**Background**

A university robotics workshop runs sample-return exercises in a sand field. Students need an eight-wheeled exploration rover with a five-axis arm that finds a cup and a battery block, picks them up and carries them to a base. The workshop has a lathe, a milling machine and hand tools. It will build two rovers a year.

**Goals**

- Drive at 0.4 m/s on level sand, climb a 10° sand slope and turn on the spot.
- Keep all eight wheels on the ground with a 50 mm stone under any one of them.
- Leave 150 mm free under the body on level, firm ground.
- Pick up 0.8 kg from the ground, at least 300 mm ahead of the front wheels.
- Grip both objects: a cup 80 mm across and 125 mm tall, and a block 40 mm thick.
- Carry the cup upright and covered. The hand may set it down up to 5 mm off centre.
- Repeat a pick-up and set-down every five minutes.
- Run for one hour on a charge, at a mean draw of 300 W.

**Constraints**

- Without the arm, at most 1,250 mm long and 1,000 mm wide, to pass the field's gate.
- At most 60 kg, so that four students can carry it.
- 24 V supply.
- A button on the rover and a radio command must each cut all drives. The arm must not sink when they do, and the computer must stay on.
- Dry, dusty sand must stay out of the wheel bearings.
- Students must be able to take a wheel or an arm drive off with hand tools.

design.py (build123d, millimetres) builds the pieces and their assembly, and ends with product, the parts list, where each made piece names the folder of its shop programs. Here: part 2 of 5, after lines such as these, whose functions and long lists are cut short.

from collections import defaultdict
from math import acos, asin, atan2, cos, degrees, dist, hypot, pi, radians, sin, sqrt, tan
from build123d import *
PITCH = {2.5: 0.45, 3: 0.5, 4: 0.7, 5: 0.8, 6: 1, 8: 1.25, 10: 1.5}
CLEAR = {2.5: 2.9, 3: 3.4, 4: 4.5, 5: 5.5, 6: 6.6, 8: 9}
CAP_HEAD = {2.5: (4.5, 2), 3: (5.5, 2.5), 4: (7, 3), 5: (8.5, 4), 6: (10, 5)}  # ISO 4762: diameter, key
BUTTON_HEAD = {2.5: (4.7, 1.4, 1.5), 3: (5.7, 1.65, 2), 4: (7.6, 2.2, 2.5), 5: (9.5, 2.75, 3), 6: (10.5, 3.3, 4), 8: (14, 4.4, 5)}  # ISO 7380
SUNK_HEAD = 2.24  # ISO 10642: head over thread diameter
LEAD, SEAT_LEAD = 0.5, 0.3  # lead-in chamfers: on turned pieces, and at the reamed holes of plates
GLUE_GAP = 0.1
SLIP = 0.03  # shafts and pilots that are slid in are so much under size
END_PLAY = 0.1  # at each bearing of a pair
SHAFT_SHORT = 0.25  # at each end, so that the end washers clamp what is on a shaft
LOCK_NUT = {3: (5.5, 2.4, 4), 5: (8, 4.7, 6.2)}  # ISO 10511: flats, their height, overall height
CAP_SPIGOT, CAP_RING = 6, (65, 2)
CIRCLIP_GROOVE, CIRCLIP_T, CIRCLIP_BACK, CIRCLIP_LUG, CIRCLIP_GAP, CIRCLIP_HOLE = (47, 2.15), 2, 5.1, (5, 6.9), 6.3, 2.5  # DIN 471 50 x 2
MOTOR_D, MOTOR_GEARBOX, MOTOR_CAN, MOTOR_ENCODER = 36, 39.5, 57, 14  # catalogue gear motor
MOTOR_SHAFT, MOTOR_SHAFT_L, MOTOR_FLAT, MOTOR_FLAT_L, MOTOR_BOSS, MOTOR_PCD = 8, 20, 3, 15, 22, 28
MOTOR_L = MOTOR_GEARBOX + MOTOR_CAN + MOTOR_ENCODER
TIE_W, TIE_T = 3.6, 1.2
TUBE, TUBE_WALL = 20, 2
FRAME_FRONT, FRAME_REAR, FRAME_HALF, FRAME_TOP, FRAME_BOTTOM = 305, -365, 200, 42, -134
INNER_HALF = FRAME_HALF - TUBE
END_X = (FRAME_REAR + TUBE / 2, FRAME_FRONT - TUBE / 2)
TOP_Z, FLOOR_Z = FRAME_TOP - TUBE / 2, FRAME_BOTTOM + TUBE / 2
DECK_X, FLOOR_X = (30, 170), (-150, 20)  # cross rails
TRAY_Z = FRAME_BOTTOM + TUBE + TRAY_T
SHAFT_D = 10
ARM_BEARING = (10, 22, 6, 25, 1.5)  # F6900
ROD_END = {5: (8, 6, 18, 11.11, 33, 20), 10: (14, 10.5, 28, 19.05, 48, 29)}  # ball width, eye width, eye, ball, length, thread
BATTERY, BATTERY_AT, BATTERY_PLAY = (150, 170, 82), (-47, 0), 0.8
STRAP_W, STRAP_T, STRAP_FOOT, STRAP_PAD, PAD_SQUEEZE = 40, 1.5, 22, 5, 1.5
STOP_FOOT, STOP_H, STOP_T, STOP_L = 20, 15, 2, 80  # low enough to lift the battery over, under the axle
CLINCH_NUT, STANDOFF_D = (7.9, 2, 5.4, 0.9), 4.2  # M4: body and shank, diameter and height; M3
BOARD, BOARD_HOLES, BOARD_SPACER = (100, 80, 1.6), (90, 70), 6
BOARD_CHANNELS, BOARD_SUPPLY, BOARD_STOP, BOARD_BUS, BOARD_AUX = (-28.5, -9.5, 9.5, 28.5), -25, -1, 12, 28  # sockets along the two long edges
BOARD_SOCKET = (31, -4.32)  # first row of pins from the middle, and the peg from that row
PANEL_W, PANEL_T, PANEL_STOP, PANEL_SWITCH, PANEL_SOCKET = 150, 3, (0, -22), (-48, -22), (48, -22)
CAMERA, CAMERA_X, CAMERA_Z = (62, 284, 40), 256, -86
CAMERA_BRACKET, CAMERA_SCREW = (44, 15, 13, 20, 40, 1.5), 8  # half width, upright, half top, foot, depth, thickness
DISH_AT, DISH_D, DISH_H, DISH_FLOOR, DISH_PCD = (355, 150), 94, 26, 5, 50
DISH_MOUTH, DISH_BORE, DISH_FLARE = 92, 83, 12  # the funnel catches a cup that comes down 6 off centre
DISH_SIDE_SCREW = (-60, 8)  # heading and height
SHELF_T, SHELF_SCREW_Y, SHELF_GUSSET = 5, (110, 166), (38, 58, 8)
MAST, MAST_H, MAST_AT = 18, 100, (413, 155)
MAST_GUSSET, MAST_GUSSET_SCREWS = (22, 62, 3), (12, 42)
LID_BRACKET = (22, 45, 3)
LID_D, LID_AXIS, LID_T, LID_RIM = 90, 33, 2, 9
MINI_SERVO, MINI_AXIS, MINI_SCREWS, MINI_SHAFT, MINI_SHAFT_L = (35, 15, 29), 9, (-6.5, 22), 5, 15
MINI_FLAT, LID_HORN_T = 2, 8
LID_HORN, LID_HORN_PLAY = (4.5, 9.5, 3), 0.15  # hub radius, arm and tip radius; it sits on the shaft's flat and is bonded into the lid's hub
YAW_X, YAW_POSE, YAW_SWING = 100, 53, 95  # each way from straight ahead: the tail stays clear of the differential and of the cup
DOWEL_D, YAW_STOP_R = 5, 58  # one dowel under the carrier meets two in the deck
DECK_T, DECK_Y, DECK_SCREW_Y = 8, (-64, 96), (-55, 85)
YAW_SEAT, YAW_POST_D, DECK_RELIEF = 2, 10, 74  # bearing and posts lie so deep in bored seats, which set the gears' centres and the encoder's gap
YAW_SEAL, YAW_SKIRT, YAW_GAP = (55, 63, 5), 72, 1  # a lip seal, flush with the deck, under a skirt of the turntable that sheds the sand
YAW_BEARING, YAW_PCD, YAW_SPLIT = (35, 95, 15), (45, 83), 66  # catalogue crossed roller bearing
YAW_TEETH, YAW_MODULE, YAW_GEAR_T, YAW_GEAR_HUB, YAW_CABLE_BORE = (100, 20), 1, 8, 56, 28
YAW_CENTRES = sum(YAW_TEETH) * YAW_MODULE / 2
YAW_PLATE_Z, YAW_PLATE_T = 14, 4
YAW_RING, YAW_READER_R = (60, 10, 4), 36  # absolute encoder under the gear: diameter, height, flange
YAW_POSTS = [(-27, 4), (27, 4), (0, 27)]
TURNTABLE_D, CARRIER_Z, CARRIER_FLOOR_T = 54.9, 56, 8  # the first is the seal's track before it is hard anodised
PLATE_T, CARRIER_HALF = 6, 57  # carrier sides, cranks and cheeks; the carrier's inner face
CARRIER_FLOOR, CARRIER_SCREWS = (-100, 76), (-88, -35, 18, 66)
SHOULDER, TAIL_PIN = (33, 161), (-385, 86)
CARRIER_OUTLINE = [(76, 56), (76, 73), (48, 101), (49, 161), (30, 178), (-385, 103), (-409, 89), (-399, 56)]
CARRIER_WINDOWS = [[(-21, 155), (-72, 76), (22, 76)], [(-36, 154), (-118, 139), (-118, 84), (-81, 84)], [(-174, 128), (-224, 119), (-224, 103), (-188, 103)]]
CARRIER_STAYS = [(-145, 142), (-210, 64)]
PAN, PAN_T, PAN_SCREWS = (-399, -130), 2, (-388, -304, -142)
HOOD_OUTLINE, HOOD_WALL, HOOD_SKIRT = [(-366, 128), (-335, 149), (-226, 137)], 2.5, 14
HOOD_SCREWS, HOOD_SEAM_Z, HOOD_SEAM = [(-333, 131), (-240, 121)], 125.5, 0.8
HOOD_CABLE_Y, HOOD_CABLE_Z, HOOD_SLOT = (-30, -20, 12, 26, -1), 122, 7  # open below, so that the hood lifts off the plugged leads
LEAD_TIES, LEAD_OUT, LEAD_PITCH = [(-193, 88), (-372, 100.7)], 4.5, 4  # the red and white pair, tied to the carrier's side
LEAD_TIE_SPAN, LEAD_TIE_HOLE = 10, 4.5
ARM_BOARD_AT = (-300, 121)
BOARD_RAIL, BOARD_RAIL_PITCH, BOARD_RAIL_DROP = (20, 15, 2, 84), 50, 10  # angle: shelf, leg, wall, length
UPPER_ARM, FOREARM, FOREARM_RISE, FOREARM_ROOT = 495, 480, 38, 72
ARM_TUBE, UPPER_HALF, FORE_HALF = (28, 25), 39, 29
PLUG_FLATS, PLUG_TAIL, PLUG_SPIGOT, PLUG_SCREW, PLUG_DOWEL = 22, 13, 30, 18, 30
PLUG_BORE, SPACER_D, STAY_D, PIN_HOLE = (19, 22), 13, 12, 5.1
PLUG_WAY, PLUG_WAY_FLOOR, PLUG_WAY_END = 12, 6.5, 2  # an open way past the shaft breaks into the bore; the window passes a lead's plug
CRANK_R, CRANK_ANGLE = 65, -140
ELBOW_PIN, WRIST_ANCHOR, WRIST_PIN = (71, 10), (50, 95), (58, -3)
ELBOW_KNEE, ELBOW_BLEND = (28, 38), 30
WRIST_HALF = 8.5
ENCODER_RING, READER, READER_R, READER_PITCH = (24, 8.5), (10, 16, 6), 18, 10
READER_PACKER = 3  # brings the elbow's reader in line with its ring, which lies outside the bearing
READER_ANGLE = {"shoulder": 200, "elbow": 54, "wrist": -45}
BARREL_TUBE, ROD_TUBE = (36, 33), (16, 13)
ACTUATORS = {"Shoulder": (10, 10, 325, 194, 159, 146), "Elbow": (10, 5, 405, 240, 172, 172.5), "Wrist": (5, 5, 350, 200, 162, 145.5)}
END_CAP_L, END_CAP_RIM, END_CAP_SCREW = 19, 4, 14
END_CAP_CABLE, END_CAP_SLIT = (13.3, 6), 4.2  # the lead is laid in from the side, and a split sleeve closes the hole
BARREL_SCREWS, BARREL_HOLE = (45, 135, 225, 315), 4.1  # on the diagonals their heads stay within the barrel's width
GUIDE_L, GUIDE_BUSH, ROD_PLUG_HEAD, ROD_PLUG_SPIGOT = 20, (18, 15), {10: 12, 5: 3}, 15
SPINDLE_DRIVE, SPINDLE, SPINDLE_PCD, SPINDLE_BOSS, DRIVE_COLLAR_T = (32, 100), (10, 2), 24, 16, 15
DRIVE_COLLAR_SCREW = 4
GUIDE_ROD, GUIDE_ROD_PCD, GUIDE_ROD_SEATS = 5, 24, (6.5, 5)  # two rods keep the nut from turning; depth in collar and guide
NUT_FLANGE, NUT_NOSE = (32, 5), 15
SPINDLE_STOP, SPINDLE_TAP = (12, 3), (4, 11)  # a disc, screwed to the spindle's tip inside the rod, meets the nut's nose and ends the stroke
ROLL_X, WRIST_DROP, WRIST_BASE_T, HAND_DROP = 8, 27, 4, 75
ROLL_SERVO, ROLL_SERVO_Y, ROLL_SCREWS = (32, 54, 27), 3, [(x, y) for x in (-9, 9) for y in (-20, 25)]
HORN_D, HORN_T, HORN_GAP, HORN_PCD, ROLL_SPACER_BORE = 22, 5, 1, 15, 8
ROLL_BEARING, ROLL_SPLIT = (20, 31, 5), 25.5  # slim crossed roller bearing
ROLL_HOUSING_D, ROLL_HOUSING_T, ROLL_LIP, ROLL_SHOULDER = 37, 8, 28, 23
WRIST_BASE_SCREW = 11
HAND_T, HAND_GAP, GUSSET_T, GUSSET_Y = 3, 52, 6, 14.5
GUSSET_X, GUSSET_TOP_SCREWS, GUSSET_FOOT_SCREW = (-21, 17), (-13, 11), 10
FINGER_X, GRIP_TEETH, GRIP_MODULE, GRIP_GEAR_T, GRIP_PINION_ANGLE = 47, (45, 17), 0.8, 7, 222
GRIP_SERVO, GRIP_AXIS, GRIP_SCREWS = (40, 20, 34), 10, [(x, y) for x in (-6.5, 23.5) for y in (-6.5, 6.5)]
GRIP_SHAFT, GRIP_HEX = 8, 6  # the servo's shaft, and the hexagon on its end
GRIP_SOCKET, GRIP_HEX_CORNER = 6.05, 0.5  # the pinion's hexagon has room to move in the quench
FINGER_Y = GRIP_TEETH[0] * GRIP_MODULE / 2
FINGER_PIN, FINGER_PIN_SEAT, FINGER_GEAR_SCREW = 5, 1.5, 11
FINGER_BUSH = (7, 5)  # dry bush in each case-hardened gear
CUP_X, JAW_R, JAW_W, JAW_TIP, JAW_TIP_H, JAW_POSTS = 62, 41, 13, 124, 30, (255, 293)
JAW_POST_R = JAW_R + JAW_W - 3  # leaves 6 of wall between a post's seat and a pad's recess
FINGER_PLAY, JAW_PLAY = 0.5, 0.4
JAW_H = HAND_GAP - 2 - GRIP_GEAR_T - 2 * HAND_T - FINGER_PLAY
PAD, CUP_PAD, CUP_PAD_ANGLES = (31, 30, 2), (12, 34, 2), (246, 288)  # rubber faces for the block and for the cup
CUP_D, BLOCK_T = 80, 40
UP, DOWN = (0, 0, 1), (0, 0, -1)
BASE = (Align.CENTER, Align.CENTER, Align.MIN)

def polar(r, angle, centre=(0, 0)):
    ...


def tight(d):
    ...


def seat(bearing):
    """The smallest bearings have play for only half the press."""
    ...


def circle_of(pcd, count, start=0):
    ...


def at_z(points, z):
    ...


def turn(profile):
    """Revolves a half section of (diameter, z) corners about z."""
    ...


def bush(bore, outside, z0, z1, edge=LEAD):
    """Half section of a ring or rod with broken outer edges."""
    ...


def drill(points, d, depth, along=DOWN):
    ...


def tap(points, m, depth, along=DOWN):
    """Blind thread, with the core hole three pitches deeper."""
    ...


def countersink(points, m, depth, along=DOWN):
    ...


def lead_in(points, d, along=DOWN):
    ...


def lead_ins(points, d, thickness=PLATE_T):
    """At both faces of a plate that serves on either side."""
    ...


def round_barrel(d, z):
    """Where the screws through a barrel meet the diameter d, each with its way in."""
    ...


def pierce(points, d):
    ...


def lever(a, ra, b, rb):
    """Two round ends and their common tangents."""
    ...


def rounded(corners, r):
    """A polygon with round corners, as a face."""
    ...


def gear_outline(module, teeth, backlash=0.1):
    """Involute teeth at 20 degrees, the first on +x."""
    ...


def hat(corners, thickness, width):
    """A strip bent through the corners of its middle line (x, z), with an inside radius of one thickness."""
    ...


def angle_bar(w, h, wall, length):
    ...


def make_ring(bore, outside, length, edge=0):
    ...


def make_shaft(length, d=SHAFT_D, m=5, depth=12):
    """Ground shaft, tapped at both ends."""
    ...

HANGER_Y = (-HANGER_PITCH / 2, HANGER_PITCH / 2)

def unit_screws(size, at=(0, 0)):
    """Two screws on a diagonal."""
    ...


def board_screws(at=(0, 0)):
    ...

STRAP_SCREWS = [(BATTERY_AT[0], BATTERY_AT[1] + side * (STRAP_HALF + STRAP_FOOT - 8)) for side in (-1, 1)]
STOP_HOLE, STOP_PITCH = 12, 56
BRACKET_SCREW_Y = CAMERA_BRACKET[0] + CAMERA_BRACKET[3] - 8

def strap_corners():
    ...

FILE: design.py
def make_battery_strap():
    with BuildPart() as strap:
        hat(strap_corners(), STRAP_T, STRAP_W)
        drill([(y - BATTERY_AT[1], 0, STRAP_T) for _, y in STRAP_SCREWS], CLEAR[4], STRAP_T)
    return strap.part


def make_battery_stop():
    with BuildPart() as stop:
        angle_bar(STOP_FOOT, STOP_H, STOP_T, STOP_L)
        drill([(STOP_HOLE, 0, (STOP_L + side * STOP_PITCH) / 2) for side in (-1, 1)], CLEAR[4], STOP_T, (0, 1, 0))
    return stop.part


def make_pad(x, y, t):
    with BuildPart() as pad:
        with BuildSketch():
            RectangleRounded(x, y, 2)
        extrude(amount=t)
    return pad.part


def bracket_corners():
    half, wall, top, foot, _, t = CAMERA_BRACKET
    side = [(top + 3, CAMERA_Z - TRAY_Z - t / 2), (half, wall), (half, t / 2), (half + foot, t / 2)]
    return [(-x, z) for x, z in reversed(side)] + side


def make_camera_bracket():
    t = CAMERA_BRACKET[5]
    with BuildPart() as bracket:
        hat(bracket_corners(), t, CAMERA_BRACKET[4])
        drill([(side * BRACKET_SCREW_Y, 0, t) for side in (-1, 1)], CLINCH_NUT[2], t)
        drill([(0, side * CAMERA_SCREW, CAMERA_Z - TRAY_Z) for side in (-1, 1)], CLEAR[4], t)
    return bracket.part


PANEL_HOLES = {PANEL_STOP: 22.3, PANEL_SWITCH: 22.3, PANEL_SOCKET: 16.2}  # IEC 60947-5-1 panel holes; GX16 socket


def make_rear_panel():
    with BuildPart() as panel:
        with BuildSketch():
            with Locations((0, (FRAME_TOP + FRAME_BOTTOM) / 2)):
                RectangleRounded(PANEL_W, FRAME_TOP - FRAME_BOTTOM, 6)
            pierce([(y, z) for y in HANGER_Y for z in (TOP_Z, FLOOR_Z)], CLEAR[5])
            for at, d in PANEL_HOLES.items():
                pierce([at], d)
        extrude(amount=PANEL_T)
    return panel.part


def make_motor_board():
    with BuildPart() as board:
        with BuildSketch():
            Rectangle(*BOARD[:2])
            pierce(board_screws(), 3.2)
            pierce([(x, BOARD_SOCKET[1] - BOARD_SOCKET[0]) for x in BOARD_CHANNELS], 3)  # pegs of the Micro-Fit 3.0 sockets
        extrude(amount=BOARD[2])
    return board.part


# ================================================================ cup holder
SHELF_Z = FRAME_TOP - TUBE
DISH_SCREWS = [polar(DISH_PCD / 2, a, DISH_AT) for a in (0, 120, 240)]
MAST_SCREWS = (-4.5, 4.5)
LID_PIVOT = (MAST_AT[0], SHELF_Z + MAST_H + LID_AXIS)
LID_BRACKET_Y = MAST_AT[1] + MAST / 2 + 4


def make_cup_shelf():
    with BuildPart() as shelf:
        with BuildSketch():
            with Locations(DISH_AT):
                Circle(DISH_D / 2)
            add(rounded([(FRAME_FRONT - TUBE, SHELF_SCREW_Y[0] - 10), (DISH_AT[0], SHELF_SCREW_Y[0]), (DISH_AT[0], INNER_HALF - 6), (FRAME_FRONT - TUBE, INNER_HALF - 6)], 3))
            lever(DISH_AT, 26, (MAST_AT[0] + MAST / 2 + MAST_GUSSET[0] - 8, MAST_AT[1]), 14)
            pierce([(END_X[1], y) for y in SHELF_SCREW_Y], CLEAR[5])
            pierce(DISH_SCREWS + [(MAST_AT[0] + x, MAST_AT[1]) for x in MAST_SCREWS], 4.5)
        extrude(amount=SHELF_T)
    return shelf.part


def make_cup_dish():
    bore, floor = DISH_BORE, DISH_FLOOR
    with BuildPart() as dish:
        turn([(20, 0), (DISH_D, 0), (DISH_D, DISH_H), (DISH_MOUTH, DISH_H), (bore, DISH_H - DISH_FLARE), (bore, floor), (20, floor)])
        drill(at_z(circle_of(DISH_PCD, 3), floor), 4, floor)
        heading, z = DISH_SIDE_SCREW
        drill([(*polar(DISH_D / 2, heading), z)], 3, DISH_D - bore, (*polar(-1, heading), 0))
    return dish.part


def make_shelf_gusset():
    """x from the frame's post, y from the shelf's underside."""
    w, h, t = SHELF_GUSSET
    with BuildPart() as gusset:
        with BuildSketch():
            add(rounded([(0, 0), (-w, 0), (-w, -3), (-4, -h), (0, -h)], 1))
        extrude(amount=t)
        tap([(SHELF_SCREW_Y[1] - INNER_HALF, 0, t / 2)], 5, 12, (0, -1, 0))
    return gusset.part


def make_cup_post():
    with BuildPart() as post:
        Box(MAST, MAST, MAST_H, align=BASE)
        tap([(x, 0, 0) for x in MAST_SCREWS], 4, 9, UP)
        tap([(x, 0, MAST_H) for x in MAST_SCREWS], 3, 8)
        tap([(0, MAST / 2, z + 8) for z in MAST_GUSSET_SCREWS], 3, 8, (0, -1, 0))
    return post.part


def make_post_gusset():
    w, h, t = MAST_GUSSET
    with BuildPart() as gusset:
        with BuildSketch():
            add(rounded([(-MAST / 2, 0), (MAST / 2 + w, 0), (MAST / 2, h), (-MAST / 2, h)], 1))
            pierce([(0, z + 8) for z in MAST_GUSSET_SCREWS], CLEAR[3])
        extrude(amount=t)
    return gusset.part


def make_lid_bracket():
    """Foot along x, upright along y."""
    w, h, t = LID_BRACKET
    with BuildPart() as bracket:
        angle_bar(w, h, t, MAST)
        countersink([(LID_BRACKET_Y - MAST_AT[1], t, MAST / 2 + x) for x in MAST_SCREWS], 3, t, (0, -1, 0))
        drill([(0, LID_AXIS, MAST / 2)], MINI_SHAFT + 1, t, (1, 0, 0))
        drill([(0, LID_AXIS - x, MAST / 2) for x in MINI_SCREWS], CLEAR[2.5], t, (1, 0, 0))
    return bracket.part


LID_HUB_Y = (LID_BRACKET_Y + 3, LID_BRACKET_Y - LID_BRACKET[2] + MINI_SHAFT_L)


def lid_horn_outline(play=0):
    hub, arm, tip = LID_HORN
    lever((0, 0), hub + play, (-arm, 0), tip + play)


def lid_horn_socket():
    with BuildSketch(mode=Mode.PRIVATE) as socket:
        Circle((MINI_SHAFT + SLIP) / 2)
        with Locations((0, -MINI_FLAT - SLIP / 2)):
            Rectangle(MINI_SHAFT, MINI_SHAFT, align=(Align.CENTER, Align.MAX), mode=Mode.SUBTRACT)
    return socket.sketch


def make_lid_horn():
    with BuildPart() as horn:
        with BuildSketch():
            lid_horn_outline()
        extrude(amount=LID_HORN_T)
        extrude(lid_horn_socket(), LID_HORN_T, mode=Mode.SUBTRACT)
    return horn.part


def make_cup_lid():
    """Drawn about its pivot, which runs along y."""
    x, y = DISH_AT[0] - LID_PIVOT[0], DISH_AT[1] - LID_HUB_Y[0]
    width = LID_HUB_Y[1] - LID_HUB_Y[0]
    with BuildPart() as lid:
        with Locations((x, y, -LID_RIM / 2)):
            Cylinder(LID_D / 2, LID_RIM, align=BASE)
        with BuildSketch(Plane.XZ):
            lever((0, 0), 6.5, (x + 20, 0), LID_RIM / 2)
        extrude(amount=-width - 3)
        drill([(x, y, LID_RIM / 2 - LID_T)], LID_D - 2 * LID_T, 2 * LID_RIM)
        with BuildSketch(Plane.XZ):
            lid_horn_outline(LID_HORN_PLAY)
        extrude(amount=-width, mode=Mode.SUBTRACT)
        drill([(0, 0, 0)], CLEAR[2.5], width + 3, (0, 1, 0))
    return lid.part


# ================================================================ arm base
DECK_SCREWS = [(x - YAW_X, y) for x in DECK_X for y in DECK_SCREW_Y]
YAW_POST_AT = [(x, YAW_CENTRES + y) for x, y in YAW_POSTS]
YAW_SEAT_Z, DECK_TOP = FRAME_TOP + YAW_SEAT, FRAME_TOP + DECK_T
YAW_BEARING_Z = YAW_SEAT_Z - YAW_BEARING[2]
YAW_GEAR_Z = YAW_BEARING_Z - 2 - YAW_GEAR_T
YAW_STOPS = [polar(YAW_STOP_R, side * (YAW_SWING + 2 * degrees(asin(DOWEL_D / 2 / YAW_STOP_R)))) for side in (-1, 1)]
YAW_READER_Y = YAW_READER_R - YAW_CENTRES  # from the motor
YAW_READER_SCREWS = [(side * READER_PITCH / 2, YAW_READER_Y) for side in (-1, 1)]


def make_deck():
    with BuildPart() as deck:
        with BuildSketch():
            with Locations((0, sum(DECK_Y) / 2)):
                RectangleRounded(DECK_X[1] - DECK_X[0] + TUBE, DECK_Y[1] - DECK_Y[0], 8)
            pierce([(0, 0)], YAW_SEAL[1])
            pierce(DECK_SCREWS, CLEAR[5])
            pierce(circle_of(YAW_PCD[1], 8), 4)
            pierce(YAW_POST_AT, CLEAR[4])
            pierce(YAW_STOPS, tight(DOWEL_D))
        extrude(amount=DECK_T)
        drill([(0, 0, 0)], DECK_RELIEF, DECK_T - YAW_SEAL[2], UP)
        for points, d in (([(0, 0)], YAW_BEARING[1]), (YAW_POST_AT, YAW_POST_D)):
            drill(at_z(points, 0), d, YAW_SEAT, UP)
            lead_in(at_z(points, 0), d, UP)
        lead_in([(0, 0, DECK_T)], YAW_SEAL[1])
        lead_in(at_z(YAW_STOPS, DECK_T), tight(DOWEL_D))
    return deck.part


def make_yaw_motor_plate():
    with BuildPart() as plate:
        with BuildSketch():
            Circle(MOTOR_D / 2 + 2)
            for post in YAW_POSTS:
                lever((0, 0), 14, post, 8)
            RectangleRounded(READER[1] + 4, READER[0] / 2 - YAW_READER_Y, 2, align=(Align.CENTER, Align.MAX))
            pierce([(0, 0)], MOTOR_BOSS)
            pierce(YAW_POSTS, CLEAR[4])
        extrude(amount=YAW_PLATE_T)
        drill(at_z(YAW_POSTS, YAW_PLATE_T), YAW_POST_D, YAW_SEAT)
        countersink(at_z(circle_of(MOTOR_PCD, 4, 45), YAW_PLATE_T), 3, YAW_PLATE_T)
        countersink(at_z(YAW_READER_SCREWS, YAW_PLATE_T), 2.5, YAW_PLATE_T)
    return plate.part


def make_yaw_gear():
    pilot, top = YAW_BEARING[0] - 0.05, YAW_GEAR_T + 2
    with BuildPart() as gear:
        extrude(gear_outline(YAW_MODULE, YAW_TEETH[0]), YAW_GEAR_T, UP)
        turn([(0, YAW_GEAR_T), (YAW_GEAR_HUB, YAW_GEAR_T), (YAW_GEAR_HUB, top), (pilot, top), (pilot, top + 2.5), (pilot - 1, top + 3), (0, top + 3)])
        turn([(0, -YAW_RING[2]), (pilot - 1, -YAW_RING[2]), (pilot, LEAD - YAW_RING[2]), (pilot, 0), (0, 0)])
        drill([(0, 0, -YAW_RING[2])], YAW_CABLE_BORE, YAW_RING[2] + top + 3, UP)
        drill(at_z(circle_of(YAW_PCD[0], 4), 0), CLEAR[4], top, UP)
    return gear.part


def make_pinion(module, teeth, face, hub, hub_l, bore, m):
    with BuildPart() as pinion:
        extrude(gear_outline(module, teeth), face, UP)
        Cylinder(hub / 2, face + hub_l, align=BASE)
        drill([(0, 0, 0)], bore, face + hub_l, UP)
        drill([(hub / 2, 0, face + hub_l / 2)], m, hub / 2, (-1, 0, 0))
    return pinion.part


YAW_PINION = (YAW_MODULE, YAW_TEETH[1], YAW_GEAR_T, 17, 8, MOTOR_SHAFT, 5)


def make_turntable():
    pilot, top, skirt = YAW_BEARING[0] - 0.05, CARRIER_Z - YAW_SEAT_Z, DECK_TOP + YAW_GAP - YAW_SEAT_Z
    with BuildPart() as table:
        turn([(YAW_CABLE_BORE, -3), (pilot - 1, -3), (pilot, -2.5), (pilot, 0), (TURNTABLE_D - 1.2, 0), (TURNTABLE_D, 1.2), (TURNTABLE_D, skirt), (YAW_SKIRT, skirt), (YAW_SKIRT, top),
              (pilot, top), (pilot, top + 2.5), (pilot - 1, top + 3), (YAW_CABLE_BORE, top + 3)])
        drill(at_z(circle_of(YAW_PCD[0], 8), top), CLEAR[4], top)
    return table.part


def make_carrier_floor():
    with BuildPart() as floor:
        with BuildSketch():
            with Locations((sum(CARRIER_FLOOR) / 2, 0)):
                Rectangle(CARRIER_FLOOR[1] - CARRIER_FLOOR[0], 2 * CARRIER_HALF)
            with Locations((CARRIER_FLOOR[0] + 36, 0)):
                RectangleRounded(46, 66, 10, mode=Mode.SUBTRACT)
            pierce([(0, 0)], YAW_BEARING[0] + 0.2)
            pierce(circle_of(YAW_PCD[0], 8), CLEAR[4])
            pierce([(YAW_STOP_R, 0)], tight(DOWEL_D))
        extrude(amount=CARRIER_FLOOR_T)
        lead_in([(YAW_STOP_R, 0, 0)], tight(DOWEL_D), UP)
        for side in (-1, 1):
            tap([(x, side * CARRIER_HALF, CARRIER_FLOOR_T / 2) for x in CARRIER_SCREWS], 4, 12, (0, -side, 0))
    return floor.part


def reader_screws(joint, centre=(0, 0)):
    at = polar(READER_R, READER_ANGLE[joint], centre)
    return [polar(READER_PITCH / 2, READER_ANGLE[joint] + side * 90, at) for side in (-1, 1)]


BOARD_RAIL_Z = ARM_BOARD_AT[1] - BOARD_SPACER
BOARD_RAIL_SCREWS = [(ARM_BOARD_AT[0] + side * BOARD_RAIL_PITCH / 2, BOARD_RAIL_Z - BOARD_RAIL_DROP) for side in (-1, 1)]
LEAD_TIE_REACH = (LEAD_TIE_SPAN + sqrt(LEAD_TIE_HOLE**2 - TIE_W**2)) / 2
LEAD_TIE_HOLES = [(x, z + side * LEAD_TIE_REACH) for x, z in LEAD_TIES for side in (-1, 1)][:-1]  # the rear tie goes over the top edge


def make_carrier_side():
    with BuildPart() as side:
        with BuildSketch():
            Polygon(*CARRIER_OUTLINE, align=None)
            with Locations(SHOULDER):
                Circle(17.5)
            lever((HOOD_SCREWS[0][0], carrier_top(HOOD_SCREWS[0][0])), 8, HOOD_SCREWS[0], 5)  # a lug under the hood
            for window in CARRIER_WINDOWS:
                add(rounded(window, 3), mode=Mode.SUBTRACT)
            pierce([SHOULDER], seat(ARM_BEARING))
            pierce([TAIL_PIN], SHAFT_D)
            pierce([(x, CARRIER_Z + CARRIER_FLOOR_T / 2) for x in CARRIER_SCREWS], 4.2)
            pierce(CARRIER_STAYS, CLEAR[5])
            pierce(HOOD_SCREWS + BOARD_RAIL_SCREWS, 3)
            pierce(LEAD_TIE_HOLES, LEAD_TIE_HOLE)
            pierce(reader_screws("shoulder", SHOULDER), CLEAR[2.5])
        extrude(amount=PLATE_T)
        lead_ins([SHOULDER], seat(ARM_BEARING))
        lead_ins([TAIL_PIN], SHAFT_D)
        tap([(x, CARRIER_Z, PLATE_T / 2) for x in PAN_SCREWS], 3, 8, (0, 1, 0))
    return side.part


PAN_HOLES = [(x, side * (CARRIER_HALF + PLATE_T / 2)) for x in PAN_SCREWS for side in (-1, 1)]


def make_carrier_pan():
    with BuildPart() as pan:
        with BuildSketch():
            with Locations((sum(PAN) / 2, 0)):
                RectangleRounded(PAN[1] - PAN[0], 2 * (CARRIER_HALF + PLATE_T + 1.5), 3)
            pierce(PAN_HOLES, CLEAR[3])
            with Locations(*[(x, 0) for x in (-262, -250)]):
                SlotOverall(56, 6, rotation=90, mode=Mode.SUBTRACT)
        extrude(amount=PAN_T)
    return pan.part


def carrier_top(x):
    (x1, z1), (x0, z0) = CARRIER_OUTLINE[4:6]
    return z0 + (z1 - z0) * (x - x0) / (x1 - x0)


HOOD_HALF = CARRIER_HALF + PLATE_T + 0.1
ARM_BOARD_SCREWS = [(ARM_BOARD_AT[0] + x, y) for y, x in board_screws()]
BOARD_RAIL_STANDOFFS = [(CARRIER_HALF - BOARD_HOLES[0] / 2, BOARD_RAIL[2], (BOARD_RAIL[3] + side * BOARD_HOLES[1]) / 2) for side in (-1, 1)]


def make_board_rail():
    """Shelf along x, leg along y."""
    wall, length = BOARD_RAIL[2:]
    with BuildPart() as rail:
        angle_bar(*BOARD_RAIL)
        drill(BOARD_RAIL_STANDOFFS, STANDOFF_D, wall, (0, -1, 0))
        drill([(0, BOARD_RAIL_DROP, (length + side * BOARD_RAIL_PITCH) / 2) for side in (-1, 1)], CLEAR[3], wall, (1, 0, 0))
    return rail.part


def make_tail_hood():
    (x0, z0), ridge, (x1, z1) = HOOD_OUTLINE
    roof = [(x1, z1), ridge, (x0, z0)]
    with BuildPart() as hood:
        with BuildSketch(Plane.XZ, mode=Mode.PRIVATE) as profile:
            Polygon((x0, carrier_top(x0) - HOOD_SKIRT), (x1, carrier_top(x1) - HOOD_SKIRT), *roof, align=None)
        extrude(profile.sketch, HOOD_HALF + HOOD_WALL, both=True)
        with BuildSketch(Plane.XZ):
            Polygon((x0 - 1, 0), (x1 + 1, 0), (x1 + 1, z1 - HOOD_WALL), (ridge[0] + 1, ridge[1] - HOOD_WALL), (x0 + HOOD_WALL, z0 - 1.5),
                    (x0 + HOOD_WALL, carrier_top(x0) + 1), (x0 - 1, carrier_top(x0) + 1), align=None)
        extrude(amount=HOOD_HALF, both=True, mode=Mode.SUBTRACT)
        drill([(x, -HOOD_HALF - HOOD_WALL, z) for x, z in HOOD_SCREWS], CLEAR[3], 2 * (HOOD_HALF + HOOD_WALL), (0, 1, 0))
        with Locations(*[((x0 + x1) / 2, side * (HOOD_HALF + HOOD_WALL), HOOD_SEAM_Z) for side in (-1, 1)]):
            Box(x1 - x0, 2 * HOOD_SEAM, HOOD_SEAM, mode=Mode.SUBTRACT)
        with BuildSketch(Plane.YZ.offset(x0)):
            with Locations(*[(y, HOOD_CABLE_Z - HOOD_SKIRT) for y in HOOD_CABLE_Y]):
                SlotCenterToCenter(2 * HOOD_SKIRT, HOOD_SLOT, rotation=90)
        extrude(amount=HOOD_WALL, mode=Mode.SUBTRACT)
    return hood.part


# ================================================================ arm links and actuators
def make_plug(sizes, dowelled):
    """Tube end: z along the tube from the joint's axis, which runs along x; the cable way opens toward +y."""
    (solid, flats, head), d, spigot = sizes, ARM_TUBE[0], ARM_TUBE[1] - GLUE_GAP
    end = head + PLUG_SPIGOT
    with BuildPart() as plug:
        turn([(0, -PLUG_TAIL), (d - 4, -PLUG_TAIL), (d, 2 - PLUG_TAIL), (d, head), (spigot, head), (spigot, end - LEAD), (spigot - 1, end), (PLUG_BORE[1], end), (PLUG_BORE[1], head + 2),
              (PLUG_BORE[0], head + 2), (PLUG_BORE[0], solid), (0, solid)])
        with Locations(*[(side * (PLUG_FLATS + d) / 2, 0, -PLUG_TAIL) for side in (-1, 1)]):
            Box(d, d, flats + PLUG_TAIL, align=BASE, mode=Mode.SUBTRACT)
        with BuildSketch(Plane.XZ.offset(-PLUG_WAY_FLOOR)):
            with Locations((0, -PLUG_TAIL)):
                SlotOverall(2 * (PLUG_TAIL + head - PLUG_WAY_END), PLUG_WAY, rotation=90)
        extrude(amount=-d, mode=Mode.SUBTRACT)
        for z, bore in ((0, SHAFT_D), (PLUG_DOWEL, DOWEL_D)) if dowelled else ((0, SHAFT_D),):
            drill([(d / 2, 0, z)], bore, d, (-1, 0, 0))
            for side in (-1, 1):
                lead_in([(side * PLUG_FLATS / 2, 0, z)], bore, (-side, 0, 0))
        if dowelled:
            drill([(d / 2, 0, PLUG_SCREW)], CLEAR[5], d, (-1, 0, 0))
    return plug.part


CRANK_PIN = polar(CRANK_R, CRANK_ANGLE)

def make_shoulder_crank():
    with BuildPart() as crank:
        with BuildSketch():
            lever((0, 0), 15, CRANK_PIN, 12)
            lever((0, 0), 15, (PLUG_DOWEL, 0), 8)
            pierce([(0, 0), CRANK_PIN], SHAFT_D)
            pierce([(PLUG_SCREW, 0)], 5)
            pierce([(PLUG_DOWEL, 0)], tight(DOWEL_D))
        extrude(amount=PLATE_T)
        lead_ins([(0, 0), CRANK_PIN], SHAFT_D)
        lead_ins([(PLUG_DOWEL, 0)], tight(DOWEL_D))
    return crank.part


def make_elbow_cheek():
    root, screw, dowel = [(FOREARM_ROOT + x, FOREARM_RISE) for x in (0, PLUG_SCREW, PLUG_DOWEL)]
    with BuildPart() as cheek:
        with BuildSketch() as outline:
            lever((0, 0), 16, ELBOW_KNEE, 14)
            lever(ELBOW_KNEE, 14, dowel, 8)
            fillet(outline.vertices().sort_by_distance((*polar(14, -60, ELBOW_KNEE), 0))[0], ELBOW_BLEND)
            lever(root, 11, ELBOW_PIN, 8)
            lever((WRIST_ANCHOR[0] + 4, FOREARM_RISE), 11, WRIST_ANCHOR, 7)
            pierce([(0, 0)], seat(ARM_BEARING))
            pierce([root], SHAFT_D)
            pierce([screw], 5)
            pierce([dowel], tight(DOWEL_D))
            pierce([ELBOW_PIN, WRIST_ANCHOR], PIN_HOLE)
            pierce(reader_screws("elbow"), CLEAR[2.5])
        extrude(amount=PLATE_T)
        for at, d in (((0, 0), seat(ARM_BEARING)), (root, SHAFT_D), (dowel, tight(DOWEL_D))):
            lead_ins([at], d)
    return cheek.part


def make_reader_packer():
    with BuildPart() as packer:
        with BuildSketch():
            RectangleRounded(READER[0] - 1, READER[1] + 2, 1)
            pierce([(0, side * READER_PITCH / 2) for side in (-1, 1)], CLEAR[2.5])
        extrude(amount=READER_PACKER)
    return packer.part


def make_wrist_cheek():
    half = ROLL_SERVO[0] / 2
    with BuildPart() as cheek:
        with BuildSketch():
            lever((0, 0), 15, WRIST_PIN, 7)
            Polygon((ROLL_X - half, -WRIST_DROP), (ROLL_X + half, -WRIST_DROP), (ROLL_X + half, 0), (0, 0), polar(15, 200), align=None)
            pierce([(0, 0)], seat(ARM_BEARING))
            pierce([WRIST_PIN], PIN_HOLE)
            pierce(reader_screws("wrist"), CLEAR[2.5])
        extrude(amount=PLATE_T)
        lead_ins([(0, 0)], seat(ARM_BEARING))
        tap([(ROLL_X + side * WRIST_BASE_SCREW, -WRIST_DROP, PLATE_T / 2) for side in (-1, 1)], 3, 7, (0, 1, 0))
    return cheek.part


def make_end_cap(m):
    d, spigot = BARREL_TUBE[0], BARREL_TUBE[1] - GLUE_GAP
    with BuildPart() as cap:
        turn([(m, 0), (d - 2, 0), (d, 1), (d, END_CAP_RIM), (spigot, END_CAP_RIM), (spigot, END_CAP_L - LEAD), (spigot - 1, END_CAP_L), (m, END_CAP_L)])
        drill([(END_CAP_CABLE[0], 0, 0)], END_CAP_CABLE[1], END_CAP_L, UP)
        with Locations((END_CAP_CABLE[0] + d / 2, 0, 0)):
            Box(d, END_CAP_SLIT, END_CAP_L, align=BASE, mode=Mode.SUBTRACT)
        for at, along in round_barrel(spigot, END_CAP_SCREW):
            tap([at], 4, 7.5, along)
    return cap.part


GUIDE_RODS = circle_of(GUIDE_ROD_PCD, 2, 45)


def make_drive_collar():
    d = BARREL_TUBE[1] - GLUE_GAP
    with BuildPart() as collar:
        turn(bush(SPINDLE_BOSS + 0.05, d, 0, DRIVE_COLLAR_T))
        countersink(at_z(circle_of(SPINDLE_PCD, 4), DRIVE_COLLAR_T), 3, DRIVE_COLLAR_T)
        drill(at_z(GUIDE_RODS, DRIVE_COLLAR_T), tight(GUIDE_ROD), GUIDE_ROD_SEATS[0])
        lead_in(at_z(GUIDE_RODS, DRIVE_COLLAR_T), tight(GUIDE_ROD))
        for at, along in round_barrel(d, DRIVE_COLLAR_SCREW):
            drill([at], 4, d / 2, along)
    return collar.part


def make_guide_rod(name):
    _, _, end, _, face, _ = ACTUATORS[name]
    return make_shaft(end - GUIDE_L - face - DRIVE_COLLAR_T + sum(GUIDE_ROD_SEATS), GUIDE_ROD, 3, 7)


def make_rod_guide():
    """z back from the barrel's end."""
    d, spigot, bore = BARREL_TUBE[0], BARREL_TUBE[1] - GLUE_GAP, tight(GUIDE_BUSH[0])
    with BuildPart() as guide:
        turn([(bore + 1, 0), (d - 2, 0), (d, 1), (d, END_CAP_RIM), (spigot, END_CAP_RIM), (spigot, GUIDE_L - LEAD), (spigot - 1, GUIDE_L), (17, GUIDE_L), (17, GUIDE_BUSH[1]), (bore, GUIDE_BUSH[1]), (bore, LEAD)])
        drill(at_z(GUIDE_RODS, GUIDE_L), PIN_HOLE, GUIDE_ROD_SEATS[1])
        drill(at_z(GUIDE_RODS, GUIDE_L), CLEAR[3], GUIDE_L)
    return guide.part


def make_rod_plug(m):
    d, spigot, head = ROD_TUBE[0] - 0.2, ROD_TUBE[1] - GLUE_GAP, ROD_PLUG_HEAD[m]
    end = head + ROD_PLUG_SPIGOT
    with BuildPart() as plug:
        turn([(m, 0), (d - 1, 0), (d, LEAD), (d, head), (spigot, head), (spigot, end - LEAD), (spigot - 1, end), (m, end)])
    return plug.part


def make_ball_spacer(length):
    """Its nose bears on a rod end's ball."""
    with BuildPart() as spacer:
        turn([(PIN_HOLE, length), (PIN_HOLE, 0), (7.5, 0), *([(7.5, 1.5), (11, 3.5), (11, length)] if length > 4 else [(7.5, length)])])
    return spacer.part


# ================================================================ wrist and hand
WRIST_BASE_HOLES = [(i * WRIST_BASE_SCREW, j * (WRIST_HALF + PLATE_T / 2)) for i in (-1, 1) for j in (-1, 1)]
FINGER_PIVOTS = [(FINGER_X, side * FINGER_Y) for side in (-1, 1)]
GRIP_PINION_AT = polar(sum(GRIP_TEETH) * GRIP_MODULE / 2, GRIP_PINION_ANGLE, FINGER_PIVOTS[0])
GUSSET_TOP = [(x, side * GUSSET_Y) for x in GUSSET_TOP_SCREWS for side in (-1, 1)]
GUSSET_FOOT = [(GUSSET_FOOT_SCREW, side * GUSSET_Y) for side in (-1, 1)]
GRIP_SERVO_SCREWS = [(GRIP_PINION_AT[0] + x, GRIP_PINION_AT[1] + y) for x, y in GRIP_SCREWS]
JAW_CENTRE = (CUP_X, FINGER_Y)
JAW_POST_AT = [polar(JAW_POST_R, a, JAW_CENTRE) for a in JAW_POSTS]
JAW_HEEL = polar(JAW_R, 315, JAW_CENTRE)  # where the flat face begins
JAW_TOE = degrees(atan2(-JAW_HEEL[1], JAW_HEEL[0]) - asin((BLOCK_T / 2 + PAD[2] - FINGER_Y) / hypot(*JAW_HEEL)))  # closed so far, the pads lie flat on the block
JAW_FACE_L = (JAW_TIP - JAW_HEEL[0]) / cos(radians(JAW_TOE))


def make_wrist_base():
    with BuildPart() as base:
        with BuildSketch():
            with Locations((0, ROLL_SERVO_Y)):
                RectangleRounded(*ROLL_SERVO[:2], 2)
            pierce(ROLL_SCREWS, 3)
        extrude(amount=WRIST_BASE_T)
        countersink(at_z(WRIST_BASE_HOLES, 0), 3, WRIST_BASE_T, UP)
    return base.part


ROLL_COVER_T = HORN_GAP + HORN_T
ROLL_SPACER_L = HAND_DROP - WRIST_DROP - WRIST_BASE_T - ROLL_SERVO[2] - ROLL_COVER_T


def roll_plate(thickness):
    """The servo's outline, swelled round the bearing."""
    with BuildSketch() as outline:
        with Locations((0, ROLL_SERVO_Y)):
            RectangleRounded(*ROLL_SERVO[:2], 2)
        Circle(ROLL_HOUSING_D / 2)
        pierce([(0, 0)], ROLL_LIP)
        pierce(ROLL_SCREWS, CLEAR[3])
    extrude(outline.sketch, thickness)


def make_roll_cover():
    with BuildPart() as cover:
        roll_plate(ROLL_COVER_T)
    return cover.part


def make_roll_housing():
    with BuildPart() as housing:
        roll_plate(ROLL_HOUSING_T)
        countersink(at_z(ROLL_SCREWS, 0), 3, ROLL_HOUSING_T, UP)
        drill([(0, 0, ROLL_HOUSING_T)], *ROLL_BEARING[1:])
        lead_in([(0, 0, ROLL_HOUSING_T)], ROLL_BEARING[1])
    return housing.part


def make_roll_spacer():
    """Its shoulder and the servo's horn clamp the bearing's inner ring."""
    d, shoulder, end = ROLL_BEARING[0] - 0.01, ROLL_SPACER_L - ROLL_BEARING[2], ROLL_SPACER_L - END_PLAY
    with BuildPart() as spacer:
        turn([(ROLL_SPACER_BORE, 0), (ROLL_SHOULDER - 1, 0), (ROLL_SHOULDER, LEAD), (ROLL_SHOULDER, shoulder), (d, shoulder), (d, end - SEAT_LEAD), (d - 2 * SEAT_LEAD, end), (ROLL_SPACER_BORE, end)])
        drill(at_z(circle_of(HORN_PCD, 4, 45), 0), CLEAR[2.5], ROLL_SPACER_L, UP)
    return spacer.part


def make_hand_top():
    with BuildPart() as top:
        with BuildSketch():
            x, y = GRIP_PINION_AT
            add(rounded([(GUSSET_X[0], -20), (x - 12, -20), (x - 12, y - 12), (FINGER_X + 10, y - 12), (FINGER_X + 10, FINGER_Y + 9), (GUSSET_X[1], FINGER_Y + 9), (GUSSET_X[0], 20)], 4))
            pierce(circle_of(HORN_PCD, 4, 45), CLEAR[2.5])
            pierce(GUSSET_TOP + FINGER_PIVOTS, CLEAR[3])
            pierce([GRIP_PINION_AT], GRIP_SHAFT + 1)
        extrude(amount=HAND_T)
        drill(at_z(FINGER_PIVOTS, 0), PIN_HOLE, FINGER_PIN_SEAT, UP)
        countersink(at_z(GRIP_SERVO_SCREWS, 0), 2.5, HAND_T, UP)
    return top.part


def make_hand_bottom():
    with BuildPart() as bottom:
        with BuildSketch():
            for foot, pivot in zip(GUSSET_FOOT, FINGER_PIVOTS):
                lever(foot, 6, pivot, 8)
            with Locations((FINGER_X - 12, 0)):
                Rectangle(26, 2 * FINGER_Y)
            pierce(GUSSET_FOOT + FINGER_PIVOTS, CLEAR[3])
        extrude(amount=HAND_T)
    return bottom.part


def make_hand_gusset():
    x0, x1 = GUSSET_X
    with BuildPart() as gusset:
        with BuildSketch():
            with BuildLine():
                Polyline((x0, 0), (x1, 0), (x1, -HAND_GAP), (3, -HAND_GAP))
                RadiusArc((3, -HAND_GAP), (x0, 0), 56)
            make_face()
            add(rounded([(-12, -13), (5, -41), (9, -39), (9, -13)], 2), mode=Mode.SUBTRACT)
        extrude(amount=GUSSET_T)
        tap([(x, 0, GUSSET_T / 2) for x in GUSSET_TOP_SCREWS], 3, 7, (0, -1, 0))
        tap([(GUSSET_FOOT_SCREW, -HAND_GAP, GUSSET_T / 2)], 3, 6.5, (0, 1, 0))
    return gusset.part


def make_finger_gear():
    with BuildPart() as gear:
        extrude(gear_outline(GRIP_MODULE, GRIP_TEETH[0]), GRIP_GEAR_T, UP)
        drill([(0, 0, 0)], tight(FINGER_BUSH[0]), GRIP_GEAR_T, UP)
        lead_in([(0, 0, GRIP_GEAR_T)], tight(FINGER_BUSH[0]))
        countersink([(0, side * FINGER_GEAR_SCREW, GRIP_GEAR_T) for side in (-1, 1)], 3, GRIP_GEAR_T)
    return gear.part


def grip_hexagon(flats):
    return rounded(circle_of(flats / cos(radians(30)), 6), GRIP_HEX_CORNER)


def make_grip_pinion():
    with BuildPart() as pinion:
        extrude(gear_outline(GRIP_MODULE, GRIP_TEETH[1]), GRIP_GEAR_T, UP)
        extrude(grip_hexagon(GRIP_SOCKET), GRIP_GEAR_T, mode=Mode.SUBTRACT)
    return pinion.part


def make_finger_plate():
    r, start = JAW_POST_R, 228
    with BuildPart() as finger:
        with BuildSketch():
            lever((-FINGER_GEAR_SCREW, 0), 5, (0, 0), 8)
            lever((0, 0), 8, (FINGER_GEAR_SCREW, 0), 5)
            lever((0, 0), 8, polar(r, start, JAW_CENTRE), 6)
            with BuildLine():
                path = CenterArc(JAW_CENTRE, r, start, JAW_POSTS[1] - start, mode=Mode.PRIVATE)
            SlotArc(path, 12)
            pierce([(0, 0)], FINGER_PIN + 0.05)
            pierce(JAW_POST_AT, CLEAR[3])
            pierce([(side * FINGER_GEAR_SCREW, 0) for side in (-1, 1)], CLEAR[3])
        extrude(amount=HAND_T)
    return finger.part


def make_jaw():
    outer, start = JAW_R + JAW_W, 222
    step, tip = polar(outer, JAW_POSTS[1] + 7, JAW_CENTRE)[0], polar(JAW_FACE_L, -JAW_TOE, JAW_HEEL)
    with BuildPart() as jaw:
        with BuildSketch():
            with BuildLine():
                ThreePointArc(*[polar(JAW_R, a, JAW_CENTRE) for a in (start, 270, 315)])
                Polyline(JAW_HEEL, tip, (JAW_TIP, tip[1] - 4), polar(outer, 295, JAW_CENTRE))
                ThreePointArc(*[polar(outer, a, JAW_CENTRE) for a in (295, 270, start)])
                Line(polar(outer, start, JAW_CENTRE), polar(JAW_R, start, JAW_CENTRE))
            make_face()
            for at, a in zip(JAW_POST_AT, JAW_POSTS):  # the posts lie in open seats
                pierce([at], FINGER_PIN + 0.3)
                with Locations(Pos(*at) * Rot(0, 0, a) * Pos(3, 0)):
                    Rectangle(6, FINGER_PIN - 1, mode=Mode.SUBTRACT)
            with Locations(*[Pos(*JAW_CENTRE) * Rot(0, 0, a) * Pos(CUP_D / 2, 0) for a in CUP_PAD_ANGLES]):
                Rectangle(2 * CUP_PAD[2], CUP_PAD[0] + 0.6, mode=Mode.SUBTRACT)
        extrude(amount=(JAW_H - JAW_PLAY) / 2, both=True)
        with Locations(*[(step + 50, 0, side * JAW_H / 2) for side in (-1, 1)]):
            Box(100, 100, JAW_H - JAW_TIP_H, mode=Mode.SUBTRACT)
    return jaw.part


# ================================================================ bought parts
def socket(z, key, depth):
    with BuildSketch(Plane.XY.offset(z)) as hexagon:
        RegularPolygon(key / 2, 6, major_radius=False)
    extrude(hexagon.sketch, -depth, mode=Mode.SUBTRACT)


def make_screw(standard, m, length):
    shank = [(0, -length), (m - PITCH[m], -length), (m, PITCH[m] / 2 - length)]
    with BuildPart() as screw:
        if standard == "ISO4762":
            d, key = CAP_HEAD[m]
            turn(shank + [(m, 0), (d, 0), (d, m), (0, m)])
            socket(m, key, m / 2)
        elif standard == "ISO7380":
            d, h, key = BUTTON_HEAD[m]
            turn(shank + [(m, 0), (d, 0), (d * 0.9, h * 0.45), (d * 0.5, h), (0, h)])
            socket(h, key, h * 0.6)
        elif standard == "ISO10642":
            turn(shank + [(m, (1 - SUNK_HEAD) * m / 2), (SUNK_HEAD * m, 0), (0, 0)])
            socket(0, BUTTON_HEAD[m][2], m * 0.35)
        else:
            turn(shank + [(m, 0), (0, 0)])
            socket(0, m / 2, m / 2)
    return screw.part


def make_nut(m, flats, height):
    with BuildPart() as nut:
        with BuildSketch():
            RegularPolygon(flats / 2, 6, major_radius=False, rotation=30)
            pierce([(0, 0)], m)
        extrude(amount=height)
    return nut.part


def make_lock_nut(m):
    flats, body, height = LOCK_NUT[m]
    with BuildPart() as nut:
        add(make_nut(m, flats, body))
        turn([(m, body), (flats - 0.5, body), (0.8 * flats, height), (m, height)])
    return nut.part


def make_clinch_nut():
    d, h, shank, depth = CLINCH_NUT
    with BuildPart() as nut:
        turn([(4, -depth), (shank, -depth), (shank, 0), (d, 0), (d, h), (4, h)])
    return nut.part


def make_cable_tie(rise, span, bundle, height):
    """Closed round a web, rise along x by span along z, and over the bundle of cables that lies on it."""
    top, middle = rise + height, span / 2
    with BuildPart() as tie:
        with BuildSketch(Plane.XZ):
            inner = Polygon((0, 0), (rise + 1, 0), (top, middle - bundle / 2), (top, middle + bundle / 2), (rise + 1, span), (0, span), align=None, mode=Mode.PRIVATE)
            offset(inner, TIE_T)
            add(inner, mode=Mode.SUBTRACT)
        extrude(amount=TIE_W / 2, both=True)
        with Locations((top + 2.3, 0, middle)):
            Box(4.6, 6.2, 6.4)
    return tie.part


def make_bearing_ring(size, outer):
    """A flanged bearing has its flange on z = 0 and runs into its bore toward -z."""
    bore, d, w = size[:3]
    third = (d - bore) / 3
    z0, z1 = (size[4] - w, size[4]) if len(size) > 3 else (0, w)
    middle, land = (z0 + z1) / 2, bore + third
    raceway = [(land, middle - w / 5), (land - 1, middle - w / 10), (land - 1, middle + w / 10), (land, middle + w / 5)]
    with BuildPart() as ring:
        if not outer:
            turn([(bore, z0), (land, z0), *raceway, (land, z1), (bore, z1)])
        else:  # with balls and seals
            flange = [(d, 0), (size[3], 0), (size[3], z1)] if len(size) > 3 else [(d, z1)]
            balls = [(across + 0.1, z) for across, z in reversed(raceway)]
            turn([(land + 0.1, z0 + 0.3), (d - third, z0 + 0.3), (d - third, z0), (d, z0), *flange, (d - third, z1), (d - third, z1 - 0.3), (land + 0.1, z1 - 0.3), *balls])
    return ring.part


def make_yaw_bearing(outer):
    bore, d, w = YAW_BEARING
    with BuildPart() as ring:
        if outer:
            turn([(YAW_SPLIT + 0.4, 0), (d, 0), (d, w), (YAW_SPLIT + 0.4, w)])
            drill(at_z(circle_of(YAW_PCD[1], 8), 0), CLEAR[4], w, UP)
            drill(at_z(circle_of(YAW_PCD[1], 8), 0), 8, 4.4, UP)
        else:
            turn([(bore, 0), (YAW_SPLIT + 0.3, 0), (YAW_SPLIT + 0.3, w), (bore, w)])
            drill(at_z(circle_of(YAW_PCD[0], 8), 0), 4, w, UP)
    return ring.part


def make_roll_bearing(outer):
    bore, d, w = ROLL_BEARING
    return make_ring(ROLL_SPLIT + 0.1, d, w) if outer else make_ring(bore, ROLL_SPLIT, w)


def make_carbon_tube(size, length, rows=()):
    with BuildPart() as tube:
        add(make_ring(size[1], size[0], length))
        for z in rows:
            for at, along in round_barrel(size[0], z):
                drill([at], BARREL_HOLE, size[0] / 4, along)
    return tube.part


def make_shaft_seal(d, outside, w):
    """Its back lies on z = 0; d is the track that its lip runs on."""
    with BuildPart() as seal:
        turn([(d + 1, 0), (outside, 0), (outside, w), (outside - 3, w), (outside - 3, 1.5), (d + 4, 1.5), (d + 3, w - 1.5), (d, w - 2), (d, w - 2.5)])
    return seal.part


def make_circlip():
    inner, (wide, high) = CIRCLIP_GROOVE[0] / 2, CIRCLIP_LUG
    lug, hanging = (CIRCLIP_GAP + wide) / 2, (Align.CENTER, Align.MAX)
    with BuildPart() as ring:
        with BuildSketch() as outline:
            with Locations((0, 0.2 * CIRCLIP_BACK)):
                Circle(inner + 0.8 * CIRCLIP_BACK)
            with Locations((-lug, -0.6 * inner), (lug, -0.6 * inner)):
                Rectangle(wide, inner + high, align=hanging)
            Circle(inner + high, mode=Mode.INTERSECT)
            Circle(inner, mode=Mode.SUBTRACT)
            Rectangle(CIRCLIP_GAP, inner + 2 * high, align=hanging, mode=Mode.SUBTRACT)
            fillet(outline.vertices(), 0.15 * CIRCLIP_BACK)
            pierce([(side * lug, -sqrt((inner + high - CIRCLIP_HOLE) ** 2 - lug**2)) for side in (-1, 1)], CIRCLIP_HOLE)
        extrude(amount=CIRCLIP_T)
    return ring.part


def make_o_ring():
    with BuildPart() as ring:
        Torus(sum(CAP_RING) / 2, CAP_RING[1] / 2)
    return ring.part


def make_gear_motor():
    with BuildPart() as motor:
        can = MOTOR_GEARBOX + MOTOR_CAN
        turn([(0, -MOTOR_L), (32, -MOTOR_L), (32, -can), (MOTOR_D - 0.2, -can), (MOTOR_D - 0.2, -MOTOR_GEARBOX), (MOTOR_D, -MOTOR_GEARBOX), (MOTOR_D, 0), (MOTOR_BOSS, 0), (MOTOR_BOSS, 2.5),
              (MOTOR_SHAFT + 0.1, 2.5), (MOTOR_SHAFT + 0.1, -7), (0, -7)])
        drill(at_z(circle_of(MOTOR_PCD, 4, 45), 0), 3, 7)
        with Locations((0, 0, -MOTOR_L - 4.5)):  # six-way plug
            Box(15, 5, 4.5, align=BASE)
    return motor.part


def make_flatted_shaft(d, inside, length, flat, flat_l, m=0):
    with BuildPart() as shaft:
        turn(bush(0, d, -inside, length, 0.3))
        with Locations((flat + d / 2, 0, length - flat_l)):
            Box(d, d, flat_l, align=BASE, mode=Mode.SUBTRACT)
        if m:
            drill([(0, 0, length)], m, 6)
    return shaft.part


def make_rod_end(m):
    """The bore runs along y, the stud points down."""
    _, width, eye, ball, length, thread = ROD_END[m]
    with BuildPart() as end:
        Cylinder(eye / 2, width, rotation=(90, 0, 0))
        turn([(0, -length), (m - 1, -length), (m, 0.5 - length), (m, thread - length), (m, -ball / 2), (0, -ball / 2)])
        Sphere(ball / 2 + 0.03, mode=Mode.SUBTRACT)
    return end.part


def make_rod_end_ball(m):
    width, ball = ROD_END[m][0], ROD_END[m][3]
    with BuildPart() as inner:
        Sphere(ball / 2)
        Box(ball, ball, width, mode=Mode.INTERSECT)
        Cylinder(m / 2, width, mode=Mode.SUBTRACT)
    return inner.part


def make_spindle_drive():
    d, length = SPINDLE_DRIVE
    with BuildPart() as drive:  # encoder, motor, planetary stage and thrust bearings
        turn([(0, -length), (26, -length), (26, 12 - length), (30, 12 - length), (30, -38), (d, -38), (d, 0), (SPINDLE_BOSS, 0), (SPINDLE_BOSS, 2), (SPINDLE[0] + 0.1, 2), (SPINDLE[0] + 0.1, -12), (0, -12)])
        drill(at_z(circle_of(SPINDLE_PCD, 4), 0), 3, 7)
    return drive.part


def make_spindle(length):
    with BuildPart() as spindle:
        turn(bush(0, SPINDLE[0], -12, length))
        tap([(0, 0, length)], *SPINDLE_TAP)
    return spindle.part


def make_spindle_nut():
    (d, t), bore, nose = NUT_FLANGE, SPINDLE[0] + 0.1, ROD_TUBE[1] - GLUE_GAP
    with BuildPart() as nut:
        turn([(bore, 0), (d, 0), (d, t), (nose, t), (nose, t + NUT_NOSE), (bore, t + NUT_NOSE)])
        drill(at_z(GUIDE_RODS, t), GUIDE_ROD + 0.2, t)
    return nut.part


def make_encoder_ring():
    d, w = ENCODER_RING
    with BuildPart() as ring:
        turn([(SHAFT_D, 0), (13, 0), (13, 2), (d, 2), (d, w - 2), (13, w - 2), (13, w), (SHAFT_D, w)])
    return ring.part


def make_yaw_encoder_ring():
    """Its flange lies on the gear, z = 0; the magnetised rim hangs from it."""
    (d, h, t), bore = YAW_RING, YAW_BEARING[0]
    with BuildPart() as ring:
        turn([(bore, 0), (d, 0), (d, -h), (d - 4, -h), (d - 4, -t), (bore, -t)])
        drill(at_z(circle_of(YAW_PCD[0], 4), 0), CLEAR[4], t)
    return ring.part


def make_encoder_reader():
    with BuildPart() as reader:
        Box(*READER, align=BASE)
        drill([(0, side * READER_PITCH / 2, 0) for side in (-1, 1)], 2.5, 5, UP)
    return reader.part


def make_roll_servo():
    """Its back lies on z = 0; the output points down."""
    with BuildPart() as servo:
        with BuildSketch():
            with Locations((0, ROLL_SERVO_Y)):
                RectangleRounded(*ROLL_SERVO[:2], 2)
        extrude(amount=-ROLL_SERVO[2])
        drill(at_z(ROLL_SCREWS, 0), CLEAR[3], ROLL_SERVO[2])
        drill([(0, 0, -ROLL_SERVO[2])], 10.1, 8, UP)
    return servo.part


def make_roll_horn():
    with BuildPart() as horn:
        turn([(0, 0), (HORN_D, 0), (HORN_D, HORN_T), (10, HORN_T), (10, ROLL_COVER_T + 8), (0, ROLL_COVER_T + 8)])
        drill(at_z(circle_of(HORN_PCD, 4, 45), 0), 2.5, HORN_T, UP)
    return horn.part


def make_servo(size, axis, shaft, screws):
    """Its output face lies on z = 0; the shaft points up."""
    with BuildPart() as servo:
        with BuildSketch():
            with Locations((size[0] / 2 - axis, 0)):
                RectangleRounded(*size[:2], 1.5)
        extrude(amount=-size[2])
        drill([(0, 0, 0)], shaft + 0.1, 6)
        drill(at_z(screws, 0), 2.5, 6)
    return servo.part


GRIP_SHOULDER = HAND_T + 1
GRIP_SHAFT_L = GRIP_SHOULDER + GRIP_GEAR_T - SHAFT_SHORT


def make_grip_shaft():
    with BuildPart() as shaft:
        turn([(0, -6), (GRIP_SHAFT, -6), (GRIP_SHAFT, GRIP_SHOULDER), (0, GRIP_SHOULDER)])
        extrude(grip_hexagon(GRIP_HEX - SLIP), GRIP_SHAFT_L)
        drill([(0, 0, GRIP_SHAFT_L)], 3, 8)
    return shaft.part


def make_unit(size, fins=0, ports=0, screws=True):
    """A cased unit with tapped feet, cooling fins and a row of sockets or terminals."""
    x, y, z = size
    with BuildPart() as unit:
        with BuildSketch():
            RectangleRounded(x, y, 3)
        extrude(amount=z)
        if fins:
            with Locations((0, 0, z)), GridLocations(0, (y - 12) / fins, 1, fins):
                Box(x, (y - 12) / fins / 2, 10, mode=Mode.SUBTRACT)
        if ports:
            with Locations((x / 2, 0, z / 2 - 2)), GridLocations(0, (y - 12) / ports, 1, ports):
                Box(8, min((y - 12) / ports - 3, 14), 7, mode=Mode.SUBTRACT)
        if screws:
            drill(at_z(unit_screws(size), 0), 4, 8, UP)
    return unit.part


def make_depth_camera():
    x, y, z = CAMERA
    with BuildPart() as camera:
        with BuildSketch():
            add(rounded([(-x / 2, 16 - y / 2), (x / 2, -y / 2), (x / 2, y / 2), (-x / 2, y / 2 - 16)], 4))
        extrude(amount=z)
        chamfer(camera.edges().group_by(Axis.Z)[-1], 2)
        for lens, d in ((-64, 18), (-14, 13), (14, 16)):
            drill([(x / 2, lens, z / 2)], d, 1.5, (-1, 0, 0))
        drill([(side * CAMERA_SCREW, 0, 0) for side in (-1, 1)], 4, 8, UP)
    return camera.part


PANEL_DEPTH, SOCKET_DEPTH = 47, 12


def make_panel_part(profile):
    """Its collar lies on the panel's front, z = 0; the M22 thread and the contacts lie behind."""
    with BuildPart() as part:
        turn([(0, -PANEL_DEPTH), (20, -PANEL_DEPTH), (20, -13), (22, -13), (22, 0), *profile])
    return part.part


def make_charge_socket():
    """Its flange lies on the panel's back, z = 0."""
    with BuildPart() as part:
        turn([(0, -SOCKET_DEPTH), (10, -SOCKET_DEPTH), (10, -7.5), (16, -7.5), (16, -2.5), (19, -2.5), (19, 0), (16, 0), (16, 11.5), (13.2, 11.5), (13.2, 2), (0, 2)])
    return part.part


def make_main_switch():
    with BuildPart() as switch:
        add(make_panel_part([(32, 0), (30, 10), (0, 10)]))
        with Locations((0, 0, 10)):
            Box(8, 30, 14, align=BASE)
    return switch.part


# ================================================================ parts list
SHAPES, PIECES = {}, {}
ALUMINIUM, SHEET, HARD, STAINLESS = "aluminium 6061-T6", "aluminium 5052-H32", "aluminium 7075-T6", "stainless steel 303"
ALLOY, GEAR_STEEL, SHAFT_STEEL, STRIP = "alloy steel 42CrMo4", "case-hardening steel 16MnCr5", "stainless steel 420", "stainless spring steel 301"
BLACK = "black anodised"


def made(name, shape, material=ALUMINIUM, finish="aluminium"):
    SHAPES[name] = shape
    PIECES[name] = {"folder": name.lower().replace(" ", "_"), "material": material, "finish": finish}


def bought(name, shape, sold_as, material=None, finish=None, grams=None, **more):
    SHAPES[name] = shape
    PIECES[name] = {k: v for k, v in dict(bought=sold_as, material=material, finish=finish, grams=grams, **more).items() if v}


def female(points, m, depth, along=DOWN, pitch=None):
    return [{"male": False, "d": m, "pitch": pitch or PITCH[m], "from": list(p), "to": list(Vector(p) + Vector(along) * depth)} for p in points]


def male(m, z0, z1, pitch=None):
    return [{"male": True, "d": m, "pitch": pitch or PITCH[m], "from": [0, 0, z0], "to": [0, 0, z1]}]


UPPER_STACK, FORE_STACK = UPPER_HALF + PLUG_FLATS / 2, FORE_HALF + PLUG_FLATS / 2
CARRIER_FACE = CARRIER_HALF + PLATE_T
BEARING_OUT = ARM_BEARING[4]  # a flanged bearing stands so far out of its plate, and reaches BEARING_IN into it
BEARING_IN = ARM_BEARING[2] - BEARING_OUT
